**Product: hand caulk gun for 300 ml sealant cartridges**

**Who and why**
- Fitters and home users need a cheap gun that lays a steady bead and stops cleanly.
- They often have no knife or nail at hand to open a new cartridge.

**Must fit**
- Standard cartridges: 47 to 50 mm across, up to 215 mm long, tube bore at least 43 mm, nozzle base up to 18 mm.
- Piston travel up to 195 mm.
- Shop hooks of 5 mm wire.

**Targets**
- Thrust on the piston: at least 340 N.
- Grip force at that thrust: no more than 130 N, with the fingers' pull centred 70 mm from the trigger's pivot.
- Feed: at least 5 mm for a full squeeze. The user can stop at any amount, not in clicks.
- Stopping the flow: one thumb, no more than 40 N, and the pressure must drop.
- Opening a cartridge with the gun alone: cut nozzles up to 8 mm across, then pierce foil 70 mm down the nozzle with a 20 N push.
- Cartridge change without tools.
- Length closed up: no more than 360 mm, for the carton.
- Mass: no more than 550 g.

**Duty and environment**
- 500 cartridges in its life.
- Building sites, rain, damp vans, 0 to 40 °C, sealant on everything.

**Volume and cost**
- 500,000 a year.
- Works cost no more than 2.50 euros, for a shelf price under 10 euros.

**Maker**
- A sheet-metal press shop.
- Round pressings must come out in a single draw.
- No fitting or adjusting by hand at assembly.

---

## What the cartridge and the hand ask for

I size for 380 N, a little over the 340 N asked. In a 46 mm tube that is 380 / 1,662 mm² = 0.23 MPa. The thrust runs through the cartridge into the front of the gun, back along the barrel and into the handle, where the trigger's pivot closes the loop. At about 6 mm a squeeze, 195 mm takes some 32 squeezes, so 500 cartridges mean about 16,000 squeezes.

## Choosing the barrel and the feed

| Choice | Option | Outcome |
|---|---|---|
| Barrel | Full tube, 0.8 mm steel | About 119 g more than a half round: 609 g, over the limit. It also needs a removable end |
| | **Half-round cradle between two cups** | Cartridge drops in from above; 490 g |
| Feed | Toothed rod and pawl | With 5 mm teeth the pawl can catch the rod only every 5 mm: it clicks |
| | **Smooth rod gripped by a tilting plate** | Feeds any amount; the rod is plain drawn wire |
| Cutter | Separate blade | One more piece to make and fix |
| | **Edge on the trigger's own wall** | No extra piece |

The cost aim also favours the smooth rod and the folded, spot-welded sheet frame.

The cradle has a 50.8 mm bore, and there are 227 mm between the cup floors. The thrust acts 17 mm above the centroid of the cradle's section, so its free edges see about 36 MPa in all (6 direct, 30 bending). That is low for plain 0.8 mm mild steel, but three ribs cross the pull, and their step of about 1.6 mm also bends the sheet, worst at the free edges. That stress must be worked out before release; if it nears yield, the ribs must stop short of the edges.

The barrel takes 229 mm of the 360 allowed. Drive, release lever and pull tail follow one another along the rod in the rest.

## Trading grip force against feed

The trigger's pivot lies 35 mm below the rod, and a drive pin sits 12 mm from the pivot. Over a swing of 52° the pin moves 12 × (sin 30° + sin 22°) = 10.5 mm. I allow 4.3 mm for tilting the plate and for the release lever's float, which leaves 6.2 mm of feed.

- A 9 mm arm would move the pin 7.9 mm and feed 3.6 mm, which is too little.
- A 28 mm arm would need 340 × 28 / 70 = 136 N before any friction, which is too much.

I stay near the short end because friction is still to come.

## Making a plate bite a smooth rod

The drive plate is 3 mm thick with a 6.3 mm hole on a 6 mm rod. It bites at about 5°. The hole's two biting edges are then 3.5 mm apart along the rod, and the pin pushes at least 23 mm below it. The plate locks from a friction of 3.5 / (2 × 23) = 0.08, and oiled steel gives about 0.1 or more, so the rod can be oiled.

The price is a couple of 380 × 23 = 8.7 N m on the rod. Its guides, in the rear cup and the handle's back, are 40 mm apart. With the plate 26 mm from one of them, the rod sees 8.7 × 26 / 40 = 5.7 N m, or about 270 MPa.

The same couple presses the rod on each guide with 8.7 / 0.04 = 218 N, and on bare steel that would make the grip too hard once the oil has gone. So each guide holds a POM bush. The working rod drags both bushes forward, onto their flanges. The drive spring holds the cup's bush from behind, and a lip snaps the other into the handle's back. The back bush's bore flares both ways by the back's 6.5° rake, so the rod lies along half its length, at 218 / (6 × 1.75) = 21 MPa. With a dry rod the plate has to push 494 N, which presses 494 × 23 / 40 = 284 N on each guide and makes it 27 MPa.

A spring between cup and plate squares the plate after each squeeze and opens the trigger. It is 24.5 mm long at rest and at least 14 mm at full stroke; its ten coils are solid at 11 mm.

## Holding the pressure, then letting it go

A second plate behind the handle, the release lever, leans 15° on the rod and lets it pass forward only. Its neck sits in a slotted ledge on the handle. The slot leaves about 1.2 mm of float, so the rod springs back a little after each squeeze and sheds pressure. Swinging the lever 10° with the thumb frees the rod.

The lever also sets the rod's diameter. It stands outside the guides, so if it holds the full 380 N, its whole couple of 380 × 24.2 = 9.2 N m bends the rod: about 430 MPa at 6 mm. A 5 mm rod would see 750 MPa, with little left for a hard squeeze on a blocked nozzle.

## Opening the cartridge

A 10 mm hole in the handle's wall takes the nozzle. It lies 14.3 mm from the pivot, and the trigger's edge spans 8 to 20.5 mm, so it sweeps the whole hole. The leverage is 70 / 14.3 = 4.9. Pads on the trigger, 17.5 mm across in an 18 mm channel, keep the edge near the wall.

For the foil, a 1.8 mm wire swings out from under the barrel and reaches 78 mm ahead of the gun.

## Pieces, materials and processes

At 500,000 a year, dies pay for themselves on every sheet piece.

| Piece | Material | Process and what it asks |
|---|---|---|
| Handle | DC01, 1.5 mm | Progressive die; one thickness, flanges wide enough to spot weld |
| Lever tab | S355, 1.5 mm | Progressive die; flat lap for the weld |
| Cradle | DC01, 0.8 mm | Blanked, pressed, pierced; no undercut |
| Rear cup, front cap | DC01, 1 mm | One draw, then trimmed and pierced; rounded corners. Before trim allowance the deeper cup takes a 76 mm blank to 53 mm, a ratio of 1.4; DC01 allows about 1.8 |
| Trigger | DC01, 1.2 mm | Pressed, trimmed, pierced; edge ground; edge and pads kept free of paint |
| Drive plate, release lever | C45, 3 and 2.5 mm | Blanked, hole sized, hardened, zinc plated; sharp hole edges |
| Rod | C45, 6 mm | Drawn wire, threaded, bent, tempered softer than the plates, zinc plated, oiled |
| Push disc | DC01, 1.5 mm | Blanked, dished, zinc plated |
| Rivets, drive pin | C10C | Cold headed, zinc plated; the pin case hardened |
| Puncture pin | C45 wire | Bent, point ground |
| Springs | Spring steel | Coiled with closed ends, plated |
| Thumb cap | PP | Moulded; snaps onto the lever |
| Cup bush, back bush | POM | Moulded; the back bush is slit, so that its lip can leave the mould and snap into the hole |

The frame and trigger are powder coated. Bought parts are an M4 self-locking nut for the disc and an M4 wave washer, whose friction holds the puncture pin stowed or open.

## Order of assembly

1. Weld tab to handle, handle to rear cup, cradle into the cup, and front cap round the cradle. Coat the frame, then snap the back bush into the handle.
2. Put the drive pin in the trigger, slide the trigger into the handle and set the pivot rivet.
3. Snap the thumb cap onto the release lever and hook the lever into the tab.
4. Through the handle's open top, push the cup bush into the cup's floor, then drop in the drive plate and its spring, which holds the bush.
5. Feed the rod through from behind and fit the release spring.
6. Fit the disc and nut, then the washer, puncture pin and its rivet.

The shoulders on the rivets set the running play, so nobody adjusts anything.

## Check against the brief

| Target | Verdict |
|---|---|
| Cartridge 50 × 215 mm, nozzle base 18 mm | Met: 50.8 mm bore, 227 mm length (219 mm ahead of the drawn-back disc), 20 mm slot |
| Tube bore 43 mm, travel 195 mm | Met: 39 mm disc, 219 mm travel |
| 5 mm hook | Met: 5.5 × 12 mm hole in the tab |
| 340 N thrust | Sized for 380 N; the stress at the cradle's ribs is still to be worked out, and the spot welds and the front cap's open top are to be tested |
| Grip 130 N | To be tested. Thrust, spring and guide friction give (380 + 43 + 44) × 12 / 70 = 80 N; with the other friction I expect 85 to 115 N oiled. With a dry rod, bare steel guides would take an estimated 165 to 190 N, so the rod runs in two plastic bushes. At a dry friction of 0.2 in them the plate pushes 380 / (1 − 2 × 0.2 × 23 / 40) = 494 N, which takes (494 + 43) × 12 / 70 = 92 N; with about 25 N for the pivot, the pin and the release lever I expect 117 N. A friction of 0.29 would bring it to 130 N, so the dry grip is to be tested too |
| Feed 5 mm, no clicks | Met: 6.2 mm, or about 5.3 mm if the plate's hole is 0.1 mm looser |
| Thumb release 40 N, pressure drops | Met with the rod unloaded: about 16 N from the release spring. **Missed at full thrust**, about 100 N; the float sheds some of the pressure first. Before release the tab's slot must be longer, to leave less thrust on the lever. Feed can spare only 6.2 − 5 = 1.2 mm for this, and 0.3 mm with the looser hole, so a trial on full cartridges must show whether it brings the thumb down to 40 N |
| Cut 8 mm nozzles | Size met with the 10 mm hole; cut quality to be tested |
| Pierce foil 70 mm down, 20 N | Reach met: 78 mm. The push is to be tested, as only the washer's friction steadies the wire until the nozzle guides it |
| Change without tools | Met: the thumb frees the rod, and the cartridge swings out of the open cradle |
| 360 mm, 550 g | Met: 322 mm, 490 g |
| 500 cartridges, wet sites | To be tested, with the bushes' wear on a rod that the plates have marked. From 0 to 40 °C their bore changes by 6.6 × 0.00011 × 40 = 0.03 mm, well within its 0.6 mm play |
| 2.50 euros | Not costed. Smooth rod, welded sheet and the cutter on the trigger serve it; the two bushes add to it. Pieces, welds and coating must be priced before release |

The model doesn't yet have two changes needed before release: its tab still has the shorter slot, and its trigger has no zinc plating.

Weak spots still open:

- The cutting edge can stand up to 0.4 mm off the wall, and more as paint wears, so a cut may leave a small tag. Closer pads could rub and stop the spring from opening the trigger, so cutting trials must settle their height.
- The bare edge and pads can rust. The trigger needs zinc plating under its paint, which isn't in the model yet.
- The rod begins to yield at an estimated 875 N of thrust, a grip of some 210 N on a blocked cartridge. That counts on a yield strength of about 1,000 MPa, which the rod's tempering must be specified to give.
- A 1 m drop may bend the cradle. If drop tests do, it needs 1 mm sheet, about 27 g more.

design.py (build123d, millimetres) builds the pieces and their assembly, and ends with product, the parts list, where each made piece names the folder of its shop programs. Its other words: bodies: what moves as one, the first standing still; joins: how the copies of a body hold; joints: a tree, each at 0 in the pose drawn; after: joints that move first; holds_by: the pair that keeps a setting, or hand, or load; stops: copies that meet at the end of a range; loops: pins that close a linkage; followers: pushed along until they touch; springs: their two ends; order: each copy with the way it comes from, and how far; show: about six seconds of the product at work; stands: false if it is held, hung or bolted down; along: threaded on before the wire is fixed; yearly: how many are made in a year; spec: the ratings, loads, sizes and flows of such a product; turn: leaves its place by turning; aside: pushed off its place meanwhile.

FILE: design.py
"""Smooth-rod caulk gun for 300 ml cartridges.

Gun frame: the rod lies on x and pushes to -x, the grip hangs to -y, and x = 0 is the back of the rear cup.
Outlines are lists of corners, (x, y) or (x, y, radius).
"""

from math import cos, hypot, radians, sin, tan

from build123d import *


# Barrel: its bore, length and nozzle slot take the standard 300 ml cartridge
BORE, BARREL_L, SHELL_T, CUP_T = 50.8, 229, 0.8, 1  # the cartridge swings in past the horns
CRADLE_EDGE = -2
RIB_PITCH, RIB_H, RIB_W, RIB_R = 76.5, 1.9, 8, 3
CUP_DEPTH, CAP_DEPTH, CUP_CORNER = 15, 12, 3
FLARE_L, FLARE_ANGLE, FLARE_R = 2, 15, 6  # the cup's mouth lets the cartridge tilt
HORN = [(CAP_DEPTH, 5.5, 2), (5.5, 9, 5), (4.2, 17, 10), (4, 22.5, 1.5), (-1, 22.5)]
NOZZLE_SLOT, SLOT_MOUTH = 20, 31
SEAT_D, SEAT_MOUTH_D, SEAT_DEPTH = 13, 19, 1  # the seat of the cup bush, which carries the drive spring

# Rod and disc
ROD_D, ROD_SHOULDER, ROD_BEND, ROD_CHAMFER = 6, -217.5, 68, 0.3
TAIL_R, TAIL_ANGLE, TAIL_L = 15, 52, 23.5
DISC_D, DISC_T, DISH_DEPTH, DISH_FLOOR_D, DISH_MOUTH_D = 39, 1.5, 5.5, 21, 28  # the dish keeps the nut off the cartridge's piston
ROD_HOLE = 6.6  # the bore of both bushes

# Plastic bushes guide the rod, so that it runs without oil
BUSH_D, BUSH_HOLE, BUSH_FLANGE_D, BUSH_FLANGE_T = 8.2, 8.4, 11.4, 1
BUSH_SHORT, SPIGOT_L = 0.2, 2  # the cup bush stays clear of the push disc and centres the drive spring
LIP_D, LIP_TIP_D, LIP_PLAY, BUSH_SLIT = 8.7, 8, 0.2, 1.5  # the back bush closes up to snap in
THREAD_D, THREAD_L, DISC_HOLE = 4, 7, 4.1  # M4, which leaves a wide shoulder for the disc

# Handle
HANDLE_W, GRIP_T, GRIP_BEND = 21, 1.5, 1  # sheet thickness
BACK_X, RAKE, BACK_TOP, BACK_TIP = 39.3, 6.5, 20.7, -125
HEAD_Y = 22.5
CROWN = [(27, 20.5, 22), (12, 26, 22)]
THROAT = [(7, -26.5, 8), (13.6, -29, 1), (31.5, -115, 40)]
PIVOT = (24, -35)
CUTTER, CUTTER_D = (30, -48), 10
FLANGE_Y, FLANGE_Z, FLANGE_R = 12, 21, 12  # weld flanges behind the rear cup
BOSS_Y, BOSS_D, BOSS_H = -28, 4, 2.2  # the release spring's seat

# Trigger, about its pivot and hanging along -y
TRIGGER_OPEN, TRIGGER_W, TRIGGER_T, TRIGGER_CORNER = 37, 16, 1.2, 3.6
TRIGGER_TOP, TRIGGER_TIP = -1.5, -92
FACE_X, WAVE_H, WAVE_PITCH, WAVE_R = -20.1, 1.8, 20, 20
BELLY = (-3.2, -82, 25)
EAR = [(8, 4, 10), (3.4, 23.5, 3), (-5, 22, 4)]  # the ears stop the open trigger on the handle's back
SWING, DRIVE_ARM, DRIVE_LEAN = 52, 12, 30
DRIVE_PIN_D, DRIVE_PIN_L, DRIVE_PIN_CHAMFER, HOLE_PLAY = 5, 17.3, 0.2, 0.3

# Spout cutter: a tooth of the near wall, whose edge lies on a ray from the pivot, sweeps the whole hole and overruns its rim
BLADE_ANGLE, BLADE_FROM, BLADE_TO, BEVEL_ANGLE = 39, 8, 20.5, 30
TOOTH_W, TOOTH_ROOT = 5, (4.5, -14.5, 1)

# Pads raised from both walls run in the handle, with play for its paint, and keep the edge close to the cutter hole
PADS_W, PAD_SLOPE, PAD_R, PAD_REACH = 17.5, 30, 3, 6.3
NEAR_PAD = [(-PAD_REACH, -2.7, PAD_R), (18, -27)]
FAR_PAD = [(-PAD_REACH, -PAD_REACH, PAD_R), (18, -PAD_REACH)]

# A heel of the far wall stops the squeeze on the handle's back while the fingers are still clear of the handle
HEEL_ROOT, HEEL_TOP = (3.8, -20, 6), (14.5, 0, 5)
HEEL_Y, HEEL_R, PAINT = (-50.5, -41), 3, 0.1  # its ends along the back; the paint of both lies between

# Drive plate: its hole bites the rod when it is cocked
PLATE_T, PLATE_HOLE, PLATE_COCK = 3, 6.3, 5
PLATE_HALF = [(13, 8.7, 2), (-5, 8.7, 2), (-10, 5.6, 2), (-31.5, 5.6, 2)]  # walls and pivot rivet keep it in line until the rod is in

# Release lever and thumb cap, about the lever's hole, which bites the rod at LEVER_COCK
LEVER_X, LEVER_COCK, LEVER_SWING = 58, 15, 10
LEVER_T, LEVER_W, LEVER_HOLE = 2.5, 17, 6.9
NECK_W, NECK_FROM, LEVER_TOP = 15, 22, 30.5
NUB_Y, NUB_D, NUB_H, WINDOW_D = -15.5, 3, 0.7, 4.5
THUMB_T, THUMB_TOP, THUMB_END, THUMB_R = 5.6, -10.5, -32.5, 7
PEG_Y, PEG_D, PEG_L = -25.5, 7.5, 8.5
TONGUE_W, TONGUE_R, LEVER_END, POCKET_PLAY, PEG_BORE = 13, 5, -30.5, 0.1, 4

# Lever tab, about the handle's back
TAB_T, TAB_BEND = 1.5, 2.25
LEDGE_Y, LEDGE_L, LEDGE_W, LEDGE_R = 22.5, 25, 21, 10
HANG_X, HANG_L, HANG_W = 7, 5.5, 12
SLOT_L, SLOT_W = 4, NECK_W + 0.6  # the front end frees the lever, the rear end holds it; the float between sheds pressure
LEG_W, FOOT_Y = 14, 8  # the foot squares the drive plate at rest

# Puncture pin
WIRE_D, WIRE_L, POINT_ANGLE = 1.8, 86, 40
EYE_X, EYE_R, EYE_ANGLE = 7.5 - BARREL_L, 3.3, 300
FLAT_ANGLE, FLAT_R = 10, 3  # a flat under the front cap seats the washer and the rivet
WASHER_GAP, TAIL_ROOM = 0.75, 5.5  # the rivet's set tail lies sunk in a hole of the cradle

# Shoulder rivets: head and its height, shoulder and its length, tail, its grip and its height when set
PIVOT_RIVET = dict(head=9.4, high=2.4, body=6, long=HANDLE_W - GRIP_T, tail=4.5, grip=GRIP_T, upset=1.4)
PIN_RIVET = dict(head=9.5, high=1.2, body=4.2, long=WIRE_D + WASHER_GAP, tail=3, grip=CUP_T, upset=0.7)
SPREAD, RIVET_PLAY = 1.5, 0.2  # the paint takes up most of the play, so both walls carry the pivot

# Springs
DRIVE_SPRING = dict(wire=1.1, outer=11, active_coils=8, free_length=37)
RELEASE_SPRING = dict(wire=0.9, outer=11, active_coils=6, free_length=26)

LEAN = 7.9

# Places and sizes that follow
NEAR, FAR = 1, -1
UP = (Align.CENTER, Align.CENTER, Align.MIN)
FORWARD, REARWARD, DOWNWARD, REVERSED = Rot(0, -90, 0), Rot(0, 90, 0), Rot(90, 0, 0), Rot(0, 180, 0)
BACK = Pos(BACK_X, 0) * Rot(0, 0, RAKE)
TRIGGER = Pos(PIVOT) * Rot(0, 0, -TRIGGER_OPEN)
LEVER = Pos(LEVER_X, 0) * Rot(0, 0, LEVER_COCK)
CRADLE_R, CUP_R, CRADLE_L = BORE / 2 + SHELL_T, BORE / 2 + SHELL_T + CUP_T, BARREL_L - 2 * CUP_CORNER
CRADLE_HOLES = (EYE_X, -BARREL_L - EYE_X)  # one at each end, so that it goes in either way
FOLD = GRIP_T + GRIP_BEND
ROD_HOLE_Y = GRIP_T / 2 * tan(radians(RAKE))
DRIVE_PIN = Vector(0, DRIVE_ARM).rotate(Axis.Z, TRIGGER_OPEN - DRIVE_LEAN)
BLADE, DIE_X = Rot(0, 0, BLADE_ANGLE), 26  # the trigger's form runs on past the trimmed edge
BACK_WHEN_SHUT = (TRIGGER * Rot(0, 0, SWING)).inverse() * BACK * Pos(-GRIP_T - PAINT, 0)
PLATE_BACK = PIVOT[0] + DRIVE_ARM * sin(radians(DRIVE_LEAN)) - DRIVE_PIN_D / 2
FOOT_X = (PLATE_BACK - BACK_X + (FOOT_Y + TAB_T) * sin(radians(RAKE))) / cos(radians(RAKE))
LEVER_REAR = (BACK.inverse() * LEVER * Pos(LEVER_T / 2, 0)).position
SLOT_END = LEVER_REAR.X - (LEDGE_Y - LEVER_REAR.Y) * tan(radians(LEVER_COCK - RAKE))
SPRING_FOOT, PEG_ROOT = (BACK * Pos(0, BOSS_Y)).position, (LEVER * Pos(-THUMB_T / 2, PEG_Y)).position
SPRING = Pos(SPRING_FOOT) * Rot(0, 0, RAKE) * REARWARD
DRIVE_SPRING["fitted_length"] = PLATE_BACK - PLATE_T + SEAT_DEPTH - BUSH_FLANGE_T
RELEASE_SPRING["fitted_length"] = (PEG_ROOT - SPRING_FOOT).length - RELEASE_SPRING["outer"] / 2 * tan(radians(LEVER_COCK - RAKE))


def on(frame, x, y, *radius):
    """A corner given in this frame."""
    return (*tuple((frame * Pos(x, y)).position)[:2], *radius)


def mirrored(half):
    return half + [(x, -y, *radius) for x, y, *radius in reversed(half)]


# Skins of the round pressings, (x, radius); they run on past the trimmed edge
RIBS = [(-BARREL_L / 2 + k * RIB_PITCH + side * RIB_W / 2, CRADLE_R + RIB_H * (side == 0), RIB_R) for k in (-1, 0, 1) for side in (-1, 0, 1)]
CRADLE_SKIN = [(-BARREL_L - 5, CRADLE_R), *RIBS, (5, CRADLE_R)]
FLARE = [(CUP_DEPTH - FLARE_L, CUP_R, FLARE_R), (2 * CUP_DEPTH - FLARE_L, CUP_R + CUP_DEPTH * tan(radians(FLARE_ANGLE)))]
CUP_SKIN = [(SEAT_DEPTH, SEAT_D / 2, 2), (0, SEAT_MOUTH_D / 2, 3), (0, CUP_R, CUP_CORNER), *FLARE]
DISC_SKIN = [(0, DISH_FLOOR_D / 2, 3 * DISC_T), (DISH_DEPTH, DISH_MOUTH_D / 2, 2 * DISC_T), (DISH_DEPTH, DISC_D), (4 * DISH_DEPTH, DISC_D)]

# Outlines of the folded and flat pieces
HANDLE_SIDE = [on(BACK, -FOLD, BACK_TOP), *CROWN, (FOLD, HEAD_Y), (FOLD, -HEAD_Y), *THROAT, on(BACK, -FOLD, BACK_TIP)]
FLANGE = [(HEAD_Y, HANDLE_W / 2 + GRIP_BEND), (FLANGE_Y, FLANGE_Z, FLANGE_R), (-FLANGE_Y, FLANGE_Z, FLANGE_R), (-HEAD_Y, HANDLE_W / 2 + GRIP_BEND)]
TRIGGER_FRONT = [*EAR, (FACE_X + TRIGGER_CORNER + 1, TRIGGER_TOP, 1), (FACE_X, TRIGGER_TOP), (FACE_X, TRIGGER_TIP), (FACE_X + TRIGGER_CORNER, TRIGGER_TIP), BELLY]
TOOTH = [TOOTH_ROOT, on(BLADE, -TOOTH_W, -BLADE_TO, 1.5), on(BLADE, 0, -BLADE_TO), on(BLADE, 0, -BLADE_FROM, 1)]
HEEL = [HEEL_ROOT, *(on(BACK_WHEN_SHUT, 0, y, HEEL_R) for y in HEEL_Y), HEEL_TOP]
TRIGGER_WALLS = {NEAR: TRIGGER_FRONT + TOOTH, FAR: TRIGGER_FRONT + HEEL}
LEDGE_HALF = [(1.5, LEG_W / 2), (3, LEDGE_W / 2, 1.5), (LEDGE_L, LEDGE_W / 2, LEDGE_R)]
SLOT_HALF = [(SLOT_END - SLOT_L, SLOT_W / 2, 0.3), (SLOT_END, SLOT_W / 2, 0.3)]
LEVER_HALF = [
    (LEVER_TOP, NECK_W / 2, 1.5), (NECK_FROM, NECK_W / 2, 0.4), (NECK_FROM, LEVER_W / 2, 0.5),
    (THUMB_TOP, LEVER_W / 2, 0.5), (THUMB_TOP, TONGUE_W / 2), (LEVER_END, TONGUE_W / 2, TONGUE_R),
]


def outline(corners):
    with BuildSketch(mode=Mode.PRIVATE) as sketch:
        with BuildLine():
            Polyline([c[:2] for c in corners], close=True)
        make_face()
        for x, y, radius in (c for c in corners if len(c) == 3):
            fillet(sketch.vertices().sort_by_distance((x, y, 0))[0], radius)
    face = sketch.face()
    return face if face.normal_at().Z > 0 else -face


def turned(skin, inset=0):
    """The solid within a round pressing's skin, or with inset the punch that fills the pressing."""
    with BuildPart() as form:
        with BuildSketch():
            add(outline(mirrored(skin)))
            offset(amount=-inset)
            split(bisect_by=Plane.XZ, keep=Keep.BOTTOM)
        revolve(axis=Axis.X)
    return form.part


def make_cradle():
    with BuildPart() as cradle:
        add(turned(CRADLE_SKIN))
        add(turned(CRADLE_SKIN, SHELL_T), mode=Mode.SUBTRACT)
        with Locations((-BARREL_L / 2, CRADLE_EDGE)):
            Box(CRADLE_L, BORE, 2 * BORE, align=(Align.CENTER, Align.MAX, Align.CENTER), mode=Mode.INTERSECT)
        with Locations([Pos(x, 0) * DOWNWARD for x in CRADLE_HOLES]):
            Cylinder(TAIL_ROOM / 2, BORE, align=UP, mode=Mode.SUBTRACT)
    return cradle.part


def make_rear_cup():
    with BuildPart() as cup:
        add(turned(CUP_SKIN))
        add(turned(CUP_SKIN, CUP_T), mode=Mode.SUBTRACT)
        split(bisect_by=Plane.YZ.offset(CUP_DEPTH), keep=Keep.BOTTOM)
        with Locations(Plane.YZ):
            Hole(BUSH_HOLE / 2)
    return cup.part


def cap_form(inset=0):
    """The solid within the front cap and its flat, or with inset the punch that fills it."""
    radius = CUP_R - inset
    half = radius * tan(radians(FLAT_ANGLE))
    with BuildPart() as form:
        with BuildSketch(Plane.YZ.offset(inset)):
            with BuildLine():
                rim = CenterArc((0, 0), radius, 2 * FLAT_ANGLE - 180, 360 - 4 * FLAT_ANGLE)
                FilletPolyline(rim @ 1, (-radius, half), (-radius, -half), rim @ 0, radius=FLAT_R - inset)
            make_face()
        extrude(amount=2 * CAP_DEPTH)
        fillet(form.edges().group_by(Axis.X)[0], CUP_CORNER - inset)
    return form.part


def make_front_cap():
    with BuildPart() as cap:
        add(cap_form())
        add(cap_form(CUP_T), mode=Mode.SUBTRACT)
        with BuildSketch():
            add(outline([(-1, -BORE), (CAP_DEPTH, -BORE), *HORN]))
        extrude(amount=BORE, both=True, mode=Mode.INTERSECT)
        with BuildSketch(Plane.YZ):
            Circle(NOZZLE_SLOT / 2)
            add(outline(mirrored([(0, NOZZLE_SLOT / 2), (NOZZLE_SLOT / 2, NOZZLE_SLOT / 2, NOZZLE_SLOT), (CUP_R, SLOT_MOUTH / 2)])))
        extrude(amount=CAP_DEPTH, mode=Mode.SUBTRACT)
        with Locations(Pos(BARREL_L + EYE_X, 0) * DOWNWARD):
            Cylinder((PIN_RIVET["tail"] + RIVET_PLAY) / 2, BORE, align=UP, mode=Mode.SUBTRACT)
    return cap.part


def make_handle():
    inner = HANDLE_W / 2 - GRIP_T
    with BuildPart() as handle:
        with BuildSketch(Plane.XY.offset(inner)):
            add(outline(HANDLE_SIDE))
        wall = extrude(amount=GRIP_T)
        revolve(wall.faces().filter_by(Axis.X).sort_by(Axis.X)[0], Axis((FOLD, 0, inner + FOLD), (0, 1, 0)), 90)
        with BuildSketch(Plane.YZ):
            add(outline(FLANGE))
        extrude(amount=GRIP_T)
        mirror(about=Plane.XY)
        with BuildSketch(Plane(BACK * Pos(-FOLD, BACK_TOP) * DOWNWARD)):  # the back, with its two bends
            with Locations((-FOLD, 0)):
                RectangleRounded(4 * FOLD, HANDLE_W, FOLD)
                RectangleRounded(4 * FOLD - 2 * GRIP_T, 2 * inner, GRIP_BEND, mode=Mode.SUBTRACT)
            split(bisect_by=Plane.YZ)
        extrude(amount=BACK_TOP - BACK_TIP)
        for x, mode in ((0, Mode.ADD), (-GRIP_T, Mode.SUBTRACT)):
            with Locations(BACK * Pos(x, BOSS_Y) * REARWARD):
                Cone(BOSS_D / 2 + BOSS_H, BOSS_D / 2, BOSS_H, align=UP, mode=mode)
        with Locations(BACK * Pos(0, ROD_HOLE_Y) * REARWARD):
            Hole(BUSH_HOLE / 2, FOLD)
        with Locations(PIVOT):
            Hole((PIVOT_RIVET["tail"] + RIVET_PLAY) / 2)
            Cylinder((PIVOT_RIVET["body"] + RIVET_PLAY) / 2, HANDLE_W, align=UP, mode=Mode.SUBTRACT)
        with Locations(CUTTER):
            Cylinder(CUTTER_D / 2, HANDLE_W, align=UP, mode=Mode.SUBTRACT)
    return handle.part


def make_lever_tab():
    leg, foot, ledge, outer = -GRIP_T - TAB_T, FOOT_Y + TAB_T, LEDGE_Y + TAB_T, TAB_BEND + TAB_T
    underside = [(FOOT_X, FOOT_Y), (-GRIP_T, FOOT_Y, outer), (-GRIP_T, LEDGE_Y, TAB_BEND), (LEDGE_L, LEDGE_Y)]
    topside = [(LEDGE_L, ledge), (leg, ledge, outer), (leg, foot, TAB_BEND), (FOOT_X, foot)]
    with BuildPart() as tab:
        with BuildSketch():
            add(outline(underside + topside))
        extrude(amount=LEDGE_W, both=True)
        with BuildSketch(Plane.XZ):
            add(outline(mirrored([(FOOT_X, LEG_W / 2, 1), *LEDGE_HALF])))
            add(outline(mirrored(SLOT_HALF)), mode=Mode.SUBTRACT)
            with Locations((HANG_X, 0)):
                SlotOverall(HANG_W, HANG_L, rotation=90, mode=Mode.SUBTRACT)
        extrude(amount=-2 * ledge, mode=Mode.INTERSECT)
    return tab.part


def trigger_form(inset=0):
    """The solid within the channel, its finger waves and its pads, or with inset the punch that fills it."""
    waves = [(FACE_X + k % 2 * WAVE_H, TRIGGER_TOP - k * WAVE_PITCH / 2, WAVE_R) for k in range(-3, 12)]
    with BuildPart() as form:
        with BuildSketch():
            add(outline([(DIE_X, waves[0][1]), waves[0][:2], *waves[1:-1], waves[-1][:2], (DIE_X, waves[-1][1])]))
            offset(amount=-inset)
        extrude(amount=TRIGGER_W / 2 - inset, both=True)
        fillet([e for e in form.edges() if e.center().X < FACE_X / 2 and abs(e.center().Z) > 1], TRIGGER_CORNER - inset)
        for side, pad in ((NEAR, NEAR_PAD), (FAR, FAR_PAD)):
            with BuildSketch(Plane.XY.offset(side * (TRIGGER_W / 2 - inset))):
                add(outline([(-PAD_REACH, PAD_REACH, PAD_R), *pad, (DIE_X, pad[-1][1]), (DIE_X, PAD_REACH)]))
                offset(amount=-inset * tan(radians(PAD_SLOPE / 2)))
            extrude(amount=(PADS_W - TRIGGER_W) / 2, dir=(0, 0, side), taper=90 - PAD_SLOPE)
    return form.part


def make_trigger():
    with BuildPart() as trigger:
        for side, wall in TRIGGER_WALLS.items():
            with BuildSketch():
                add(outline(wall))
            extrude(amount=side * TRIGGER_W)
        add(trigger_form() - trigger_form(TRIGGER_T), mode=Mode.INTERSECT)
        Hole((PIVOT_RIVET["body"] + HOLE_PLAY) / 2)
        with Locations(DRIVE_PIN):
            Hole((DRIVE_PIN_D + HOLE_PLAY) / 2)
        with BuildSketch(Plane(BLADE * Pos(0, -BLADE_FROM - 1, PADS_W / 2) * DOWNWARD)):
            add(outline([(0, 0), (-TRIGGER_T / tan(radians(BEVEL_ANGLE)), -TRIGGER_T), (0, -TRIGGER_T)]))
        extrude(amount=BLADE_TO - BLADE_FROM, mode=Mode.SUBTRACT)
    return trigger.part


def make_drive_pin():
    """It rolls in the trigger's ears, shut in by the handle's walls."""
    with BuildPart() as pin:
        Cylinder(DRIVE_PIN_D / 2, DRIVE_PIN_L)
        chamfer(pin.edges().filter_by(GeomType.CIRCLE), DRIVE_PIN_CHAMFER)
    return pin.part


def make_drive_plate():
    with BuildPart() as plate:
        with BuildSketch(Plane.YZ):
            add(outline(mirrored(PLATE_HALF)))
            Circle(PLATE_HOLE / 2, mode=Mode.SUBTRACT)
        extrude(amount=PLATE_T / 2, both=True)
    return plate.part


def make_release_lever():
    with BuildPart() as lever:
        with BuildSketch(Plane.YZ):
            add(outline(mirrored(LEVER_HALF)))
            Circle(LEVER_HOLE / 2, mode=Mode.SUBTRACT)
        extrude(amount=LEVER_T / 2, both=True)
        for x, mode in ((-LEVER_T / 2, Mode.ADD), (LEVER_T / 2, Mode.SUBTRACT)):  # the nub that the cap snaps over
            with Locations(Pos(x, NUB_Y) * FORWARD):
                Cone(NUB_D / 2 + NUB_H, NUB_D / 2, NUB_H, align=UP, mode=mode)
    return lever.part


def thumb_pocket():
    """The drafted room for the lever's tongue."""
    floor = LEVER_END - 0.3
    with BuildPart() as pocket:
        with BuildSketch(Plane.XZ.offset(-floor)):
            Rectangle(LEVER_T + POCKET_PLAY, TONGUE_W + POCKET_PLAY)
        extrude(amount=floor - THUMB_TOP, taper=-0.5)
        fillet(pocket.edges().filter_by(Axis.X).group_by(Axis.Y)[0], TONGUE_R)
    return pocket.part

def make_thumb_cap():
    with BuildPart() as cap:
        with BuildSketch(Plane.YZ):
            add(outline(mirrored([(0, LEVER_W / 2), (THUMB_END, LEVER_W / 2, THUMB_R)])))
        extrude(amount=THUMB_T / 2, both=True, taper=1.5)
        fillet(cap.edges().group_by(Axis.X)[0] + cap.edges().group_by(Axis.X)[-1], 0.5)
        split(bisect_by=Plane.XZ.offset(-THUMB_TOP))
        with BuildSketch(Plane.YZ.offset(-THUMB_T / 2)):
            with Locations((PEG_Y, 0)):
                Circle(PEG_D / 2)
                Circle(PEG_BORE / 2, mode=Mode.SUBTRACT)
        extrude(amount=-PEG_L, taper=1)
        fillet(cap.edges(Select.LAST).group_by(Axis.X)[-1], 0.4)
        add(thumb_pocket(), mode=Mode.SUBTRACT)
        with Locations(Pos(0, NUB_Y) * FORWARD):
            Cylinder(WINDOW_D / 2, THUMB_T, align=UP, mode=Mode.SUBTRACT)
    return cap.part


def make_cup_bush():
    """Its flange stands on z = 0, the cup's floor, and the drive spring presses on it."""
    with BuildPart() as bush:
        Cylinder(BUSH_FLANGE_D / 2, BUSH_FLANGE_T, align=UP)
        with Locations((0, 0, BUSH_SHORT - CUP_T)):
            Cylinder(BUSH_D / 2, CUP_T - BUSH_SHORT + BUSH_FLANGE_T + SPIGOT_L, align=UP)
        Hole(ROD_HOLE / 2)
    return bush.part


def make_back_bush():
    """Its flange stands on z = 0, the handle's back; the bore flares both ways by the rake, so that the rod lies along it."""
    tip, lip = -GRIP_T - BUSH_FLANGE_T, -GRIP_T - LIP_PLAY
    mouth = ROD_HOLE / 2 + (GRIP_T / 2 + BUSH_FLANGE_T) * tan(radians(RAKE))
    bore = [(mouth, tip), (ROD_HOLE / 2, -GRIP_T / 2), (mouth, BUSH_FLANGE_T)]
    flange = [(BUSH_FLANGE_D / 2, BUSH_FLANGE_T), (BUSH_FLANGE_D / 2, 0), (BUSH_D / 2, 0)]
    with BuildPart() as bush:
        with BuildSketch(Plane.XZ):
            add(outline([*bore, *flange, (BUSH_D / 2, lip), (LIP_D / 2, lip), (LIP_TIP_D / 2, tip)]))
        revolve(axis=Axis.Z)
        Box(BUSH_FLANGE_D, BUSH_SLIT, 4 * FOLD, align=(Align.MIN, Align.CENTER, Align.CENTER), mode=Mode.SUBTRACT)
    return bush.part


def make_rod():
    with BuildPart() as rod:
        with BuildLine():
            shank = Line((ROD_SHOULDER, 0), (ROD_BEND, 0))
            bend = JernArc(shank @ 1, shank % 1, TAIL_R, TAIL_ANGLE)
            PolarLine(bend @ 1, TAIL_L, TAIL_ANGLE)
        with BuildSketch(Plane.YZ.offset(ROD_SHOULDER)):
            Circle(ROD_D / 2)
        sweep()
        with BuildSketch(Plane.YZ.offset(ROD_SHOULDER)):
            Circle(THREAD_D / 2)
        extrude(amount=-THREAD_L)
        chamfer([face.outer_wire().edge() for face in rod.faces().filter_by(GeomType.PLANE)], ROD_CHAMFER)  # tip and shoulder lead it through the plates
    return rod.part


def make_push_disc():
    with BuildPart() as disc:
        add(turned(DISC_SKIN))
        add(turned(DISC_SKIN, DISC_T), mode=Mode.SUBTRACT)
        with Locations(Plane.YZ):
            Cylinder(DISC_D / 2, 4 * DISH_DEPTH, mode=Mode.INTERSECT)
            Hole(DISC_HOLE / 2)
    return disc.part

def make_puncture_pin():
    with BuildPart() as pin:
        with BuildLine():
            shank = Line((WIRE_L, EYE_R), (0, EYE_R))
            JernArc(shank @ 1, shank % 1, EYE_R, EYE_ANGLE)
        with BuildSketch(Plane(shank @ 0, z_dir=shank % 0)):
            Circle(WIRE_D / 2)
        sweep()
        split(bisect_by=Plane(Pos(WIRE_L, 0, -WIRE_D / 2) * Rot(0, POINT_ANGLE, 0)), keep=Keep.BOTTOM)
    return pin.part


def shoulder_rivet(head, high, body, long, tail, grip, upset, is_set=True):
    """The head stands on z = 0; shoulder and tail point down."""
    end = -long - grip
    if is_set:
        tip = [(tail / 2, end), (SPREAD * tail / 2, end), (SPREAD * tail / 2, end - upset), (0, end - upset)]
    else:
        tip = [(tail / 2, end - upset * SPREAD**2), (0, end - upset * SPREAD**2)]
    with BuildPart() as rivet:
        with BuildSketch(Plane.XZ):
            with BuildLine():
                dome = TangentArc((0, high), (head / 2, 0.4), tangent=(1, 0))
                Polyline(dome @ 1, (head / 2, 0), (body / 2, 0), (body / 2, -long), (tail / 2, -long), *tip, dome @ 0)
            make_face()
        revolve(axis=Axis.Z)
    return rivet.part


def make_pivot_rivet():
    return shoulder_rivet(**PIVOT_RIVET)


def make_pin_rivet():
    return shoulder_rivet(**PIN_RIVET)


def coil(wire, outer, fitted_length, **_):
    """A coil spring as the sleeve that it fills when fitted"""
    with BuildPart() as spring:
        Cylinder(outer / 2, fitted_length, align=UP)
        Hole(outer / 2 - wire)
    return spring.part


def make_drive_spring():
    return coil(**DRIVE_SPRING)


def make_release_spring():
    return coil(**RELEASE_SPRING)


def make_disc_nut():
    """ISO 10511 M4, whose nylon collar locks it."""
    with BuildPart() as nut:
        with BuildSketch():
            RegularPolygon(3.5, 6, major_radius=False)
        extrude(amount=3.2)
        with Locations((0, 0, 3.2)):
            Cone(3.3, 2.8, 1.8, align=UP)
        Hole(THREAD_D / 2)
    return nut.part


def make_wave_washer():
    """DIN 137 M4, whose friction keeps the puncture pin stowed or open; its wave is drawn flat"""
    with BuildPart() as washer:
        Cylinder(4.5, 0.5, align=UP)
        Hole(2.15)
    return washer.part


RIB_CROWN = CRADLE_R + RIB_H - RIB_R * (hypot(1, 2 * RIB_H / RIB_W) - 1)
POSE = Pos(0, 0, RIB_CROWN) * Rot(LEAN, 0, 0)
UNDER_CAP = POSE * Pos(EYE_X, -CUP_R) * DOWNWARD

if __name__ == "__main__":
    assembly = Compound(children=[
        POSE * make_handle(),  # Handle-1
        POSE * BACK * make_lever_tab(),  # Lever tab-1
        POSE * REVERSED * make_rear_cup(),  # Rear cup-1
        POSE * make_cradle(),  # Cradle-1
        POSE * Pos(-BARREL_L, 0) * make_front_cap(),  # Front cap-1
        POSE * TRIGGER * make_trigger(),  # Trigger-1
        POSE * TRIGGER * Pos(DRIVE_PIN) * make_drive_pin(),  # Drive pin-1
        POSE * Pos(*PIVOT, HANDLE_W / 2) * make_pivot_rivet(),  # Pivot rivet-1
        POSE * Pos(PLATE_BACK - PLATE_T / 2, 0) * make_drive_plate(),  # Drive plate-1
        POSE * Pos(-SEAT_DEPTH, 0) * REARWARD * make_cup_bush(),  # Cup bush-1
        POSE * BACK * Pos(0, ROD_HOLE_Y) * REARWARD * make_back_bush(),  # Back bush-1
        POSE * Pos(BUSH_FLANGE_T - SEAT_DEPTH, 0) * REARWARD * make_drive_spring(),  # Drive spring-1
        POSE * LEVER * make_release_lever(),  # Release lever-1
        POSE * LEVER * make_thumb_cap(),  # Thumb cap-1
        POSE * SPRING * make_release_spring(),  # Release spring-1
        POSE * make_rod(),  # Rod-1
        POSE * Pos(ROD_SHOULDER, 0) * REVERSED * make_push_disc(),  # Push disc-1
        POSE * Pos(ROD_SHOULDER - DISC_T, 0) * FORWARD * make_disc_nut(),  # Disc nut-1
        UNDER_CAP * make_wave_washer(),  # Wave washer-1
        UNDER_CAP * Pos(0, 0, WASHER_GAP + WIRE_D / 2) * make_puncture_pin(),  # Puncture pin-1
        UNDER_CAP * Pos(0, 0, PIN_RIVET["long"]) * make_pin_rivet(),  # Pin rivet-1
    ])


def at(x, y=0):
    return list((POSE * Pos(x, y)).position)


def way(x, y=0, z=0):
    return list(Vector(x, y, z).rotate(Axis.X, LEAN))


def slant(angle):
    return way(cos(radians(angle)), sin(radians(angle)))


def made(name, material, finish, **more):
    return {name: {"folder": name.lower().replace(" ", "_"), "material": material, "finish": finish, **more}}


def push(angle):
    """How far the drive pin has gone forward at this angle of the trigger."""
    return DRIVE_ARM * (sin(radians(DRIVE_LEAN)) + sin(radians(angle - DRIVE_LEAN)))


ORANGE, ZINC = "#f56a14 paint", "zinc steel"
ROD_FORWARD = CUP_T - BARREL_L - (ROD_SHOULDER - DISH_DEPTH - DISC_T)
ROD_BACK = -SEAT_DEPTH - CUP_T - ROD_SHOULDER
FULCRUM = on(BACK, SLOT_END, LEDGE_Y)
LEVER_TRAVEL = FULCRUM[1] * (tan(radians(LEVER_COCK)) - tan(radians(LEVER_COCK - LEVER_SWING)))
TAKE_UP = 22  # degrees of the trigger lost to cocking the plate and to the lever's float, which really comes after the stroke
STEP = push(SWING) - push(TAKE_UP)
THRUST, GRIP = 380, 120  # newtons
DRAWN_BACK = 150


def squeeze(k):
    """The plate cocks, bites the rod and takes it along; then it slides back while the lever holds the rod."""
    return [
        {"move": {"squeeze": TAKE_UP, "feed.turn": PLATE_COCK}, "seconds": 0.2},
        {"move": {"squeeze": SWING, "rod.slide": DRAWN_BACK - k * STEP}, "seconds": 0.5},
        {"move": {"squeeze": 0, "feed.turn": 0}, "seconds": 0.4},
    ]


product = {
    "name": "Caulk gun",
    "yearly": 500000,
    "pieces": {
        **made("Handle", "steel DC01", ORANGE),
        **made("Lever tab", "structural steel S355", ORANGE),
        **made("Rear cup", "steel DC01", ORANGE),
        **made("Cradle", "steel DC01", ORANGE),
        **made("Front cap", "steel DC01", ORANGE),
        **made("Trigger", "steel DC01", ORANGE),
        **made("Drive pin", "cold-heading steel C10C", ZINC),
        **made("Pivot rivet", "cold-heading steel C10C", ZINC, set=True),
        **made("Drive plate", "steel C45", ZINC),
        **made("Drive spring", "spring steel", ZINC),
        **made("Release lever", "steel C45", ZINC),
        **made("Thumb cap", "PP", "black plastic"),
        **made("Cup bush", "POM", "black plastic"),
        **made("Back bush", "POM", "black plastic"),
        **made("Release spring", "spring steel", ZINC),
        **made("Rod", "steel C45", ZINC, threads=[{"male": True, "d": THREAD_D, "pitch": 0.7, "from": [ROD_SHOULDER - THREAD_L, 0, 0], "to": [ROD_SHOULDER, 0, 0]}]),
        **made("Push disc", "steel DC01", ZINC),
        **made("Puncture pin", "steel C45", ZINC),
        **made("Pin rivet", "cold-heading steel C10C", ZINC, set=True),
        "Disc nut": {"bought": "ISO10511 M4"},
        "Wave washer": {"bought": "DIN137 M4", "finish": ZINC},
    },
    "bodies": {
        "frame": ["Handle-1", "Cup bush-1"],  # the drive spring holds the bush in the cup
        "trigger": ["Trigger-1", "Drive pin-1"],  # the pin is free to roll in the ears
        "plate": ["Drive plate-1"],
        "plunger": ["Rod-1", "Push disc-1", "Disc nut-1"],
        "lever": ["Release lever-1", "Thumb cap-1"],
        "pin": ["Puncture pin-1"],
    },
    "joins": [
        ["Lever tab-1", "Handle-1", "weld"],  # all four are spot welds
        ["Handle-1", "Rear cup-1", "weld"],
        ["Cradle-1", "Rear cup-1", "weld"],
        ["Front cap-1", "Cradle-1", "weld"],
        ["Pivot rivet-1", "Handle-1", "stake"],
        ["Pin rivet-1", "Front cap-1", "stake"],
        ["Thumb cap-1", "Release lever-1", "snap"],
        ["Back bush-1", "Handle-1", "snap"],
    ],
    "joints": [
        {"name": "squeeze", "type": "hinge", "on": "frame", "moves": "trigger", "at": at(*PIVOT), "axis": way(0, 0, 1), "range": [0, SWING]},
        {"name": "feed", "type": "turn-slide", "on": "frame", "moves": "plate", "at": at(PLATE_BACK - PLATE_T / 2), "axis": way(-1), "about": way(0, 0, -1),
         "range": {"slide": [0, push(SWING)], "turn": [0, PLATE_COCK]}, "after": {"squeeze": TAKE_UP}},
        {"name": "rod", "type": "turn-slide", "on": "frame", "moves": "plunger", "at": at(0), "axis": way(1),
         "range": {"slide": [ROD_FORWARD, ROD_BACK]}, "holds_by": ["Release lever-1", "Rod-1"]},
        {"name": "release", "type": "turn-slide", "on": "frame", "moves": "lever", "at": at(LEVER_X), "axis": way(-1), "about": way(0, 0, -1),
         "range": {"slide": [0, LEVER_TRAVEL], "turn": [0, LEVER_SWING]}},
        {"name": "pierce", "type": "hinge", "on": "frame", "moves": "pin", "at": at(EYE_X, -CUP_R - WASHER_GAP - WIRE_D / 2), "axis": way(0, -1),
         "holds_by": ["Wave washer-1", "Puncture pin-1"]},
    ],
    # The lever's neck rocks and slides in the tab's slot; it also floats fore and aft there
    "loops": [{"between": ["lever", "frame"], "type": "slot", "at": at(*FULCRUM), "axis": way(0, 0, 1), "along": slant(90 + LEVER_COCK)}],
    "stops": [
        {"joint": "squeeze", "at": 0, "between": ["Trigger-1", "Handle-1"]},
        {"joint": "squeeze", "at": SWING, "between": ["Trigger-1", "Handle-1"]},
        {"joint": "rod.slide", "at": ROD_FORWARD, "between": ["Push disc-1", "Front cap-1"]},
        {"joint": "rod.slide", "at": ROD_BACK, "between": ["Push disc-1", "Rear cup-1"]},
        {"joint": "release.turn", "at": 0, "between": ["Release lever-1", "Rod-1"]},
        {"joint": "release.turn", "at": LEVER_SWING, "between": ["Thumb cap-1", "Handle-1"]},
    ],
    "followers": [{"joint": "feed.slide", "between": ["Drive plate-1", "Drive pin-1"], "toward": -1}],
    "springs": [
        {"copy": "Drive spring-1", "from": ["frame", at(BUSH_FLANGE_T - SEAT_DEPTH)], "to": ["plate", at(PLATE_BACK - PLATE_T)]},
        {"copy": "Release spring-1", "from": ["frame", at(*on(BACK, 0, BOSS_Y))], "to": ["lever", at(*on(BACK, RELEASE_SPRING["fitted_length"], BOSS_Y))]},
    ],
    "order": [
        {"put": ["Handle-1"]},
        {"put": ["Lever tab-1"], "from": slant(90 + RAKE), "travel": 30},
        {"put": ["Rear cup-1"], "from": way(-1), "travel": 20},
        {"put": ["Cradle-1"], "from": way(-1), "travel": 30},
        {"put": ["Front cap-1"], "from": way(-1), "travel": 30},
        {"put": ["Back bush-1"], "from": slant(RAKE), "travel": 30},
        {"group": "trigger", "steps": [{"put": ["Trigger-1"]}, {"put": ["Drive pin-1"], "from": way(0, 0, 1), "travel": 25}]},
        {"put": ["@trigger"], "from": slant(-90 - TRIGGER_OPEN), "travel": 70},
        {"put": ["Pivot rivet-1"], "from": way(0, 0, 1), "travel": 30},
        {"group": "lever", "steps": [{"put": ["Release lever-1"]}, {"put": ["Thumb cap-1"], "from": slant(LEVER_COCK - 90), "travel": 25}]},
        {"put": ["@lever"], "from": slant(LEVER_COCK - 90), "travel": 30},
        {"put": ["Cup bush-1"], "from": way(1), "travel": 20},
        {"put": ["Drive plate-1"], "from": way(0, 1), "travel": 60},
        {"put": ["Drive spring-1"], "from": way(0, 1), "travel": 40},
        {"put": ["Rod-1"], "from": way(1), "travel": 290},
        {"put": ["Release spring-1"], "from": way(0, 0, 1), "travel": 30},
        {"put": ["Push disc-1"], "from": way(0, 1), "travel": 60, "aside": {"Rod-1": way(20)}},
        {"put": ["Disc nut-1"], "from": way(-1), "travel": 20},
        {"put": ["Wave washer-1"], "from": way(0, -1), "travel": 10},
        {"put": ["Puncture pin-1"], "from": way(0, -1), "travel": 10},
        {"put": ["Pin rivet-1"], "from": way(0, -1), "travel": 15},
    ],
    "show": [
        {"move": {"pierce": 180}, "seconds": 0.7},
        {"move": {"pierce": 0, "release.turn": LEVER_SWING}, "seconds": 0.7},
        {"move": {"rod.slide": DRAWN_BACK}, "seconds": 1},
        {"move": {"release.turn": 0}, "seconds": 0.3},
        *squeeze(1), *squeeze(2), *squeeze(3),
    ],
    "spec": {
        "size": [325, 155, 55],
        "grams": 490,
        "work": [{"drive": "squeeze", "by": "hand", "out": "feed.slide", "travel": STEP, "newtons": THRUST}],
        "loads": [
            {"on": "Front cap-1", "newtons": THRUST, "way": way(-1)},
            {"on": "Push disc-1", "newtons": THRUST, "way": way(1), "at": at(ROD_SHOULDER)},
            {"joint": "squeeze", "newtons": GRIP},
        ],
    },
    "stands": False,
}
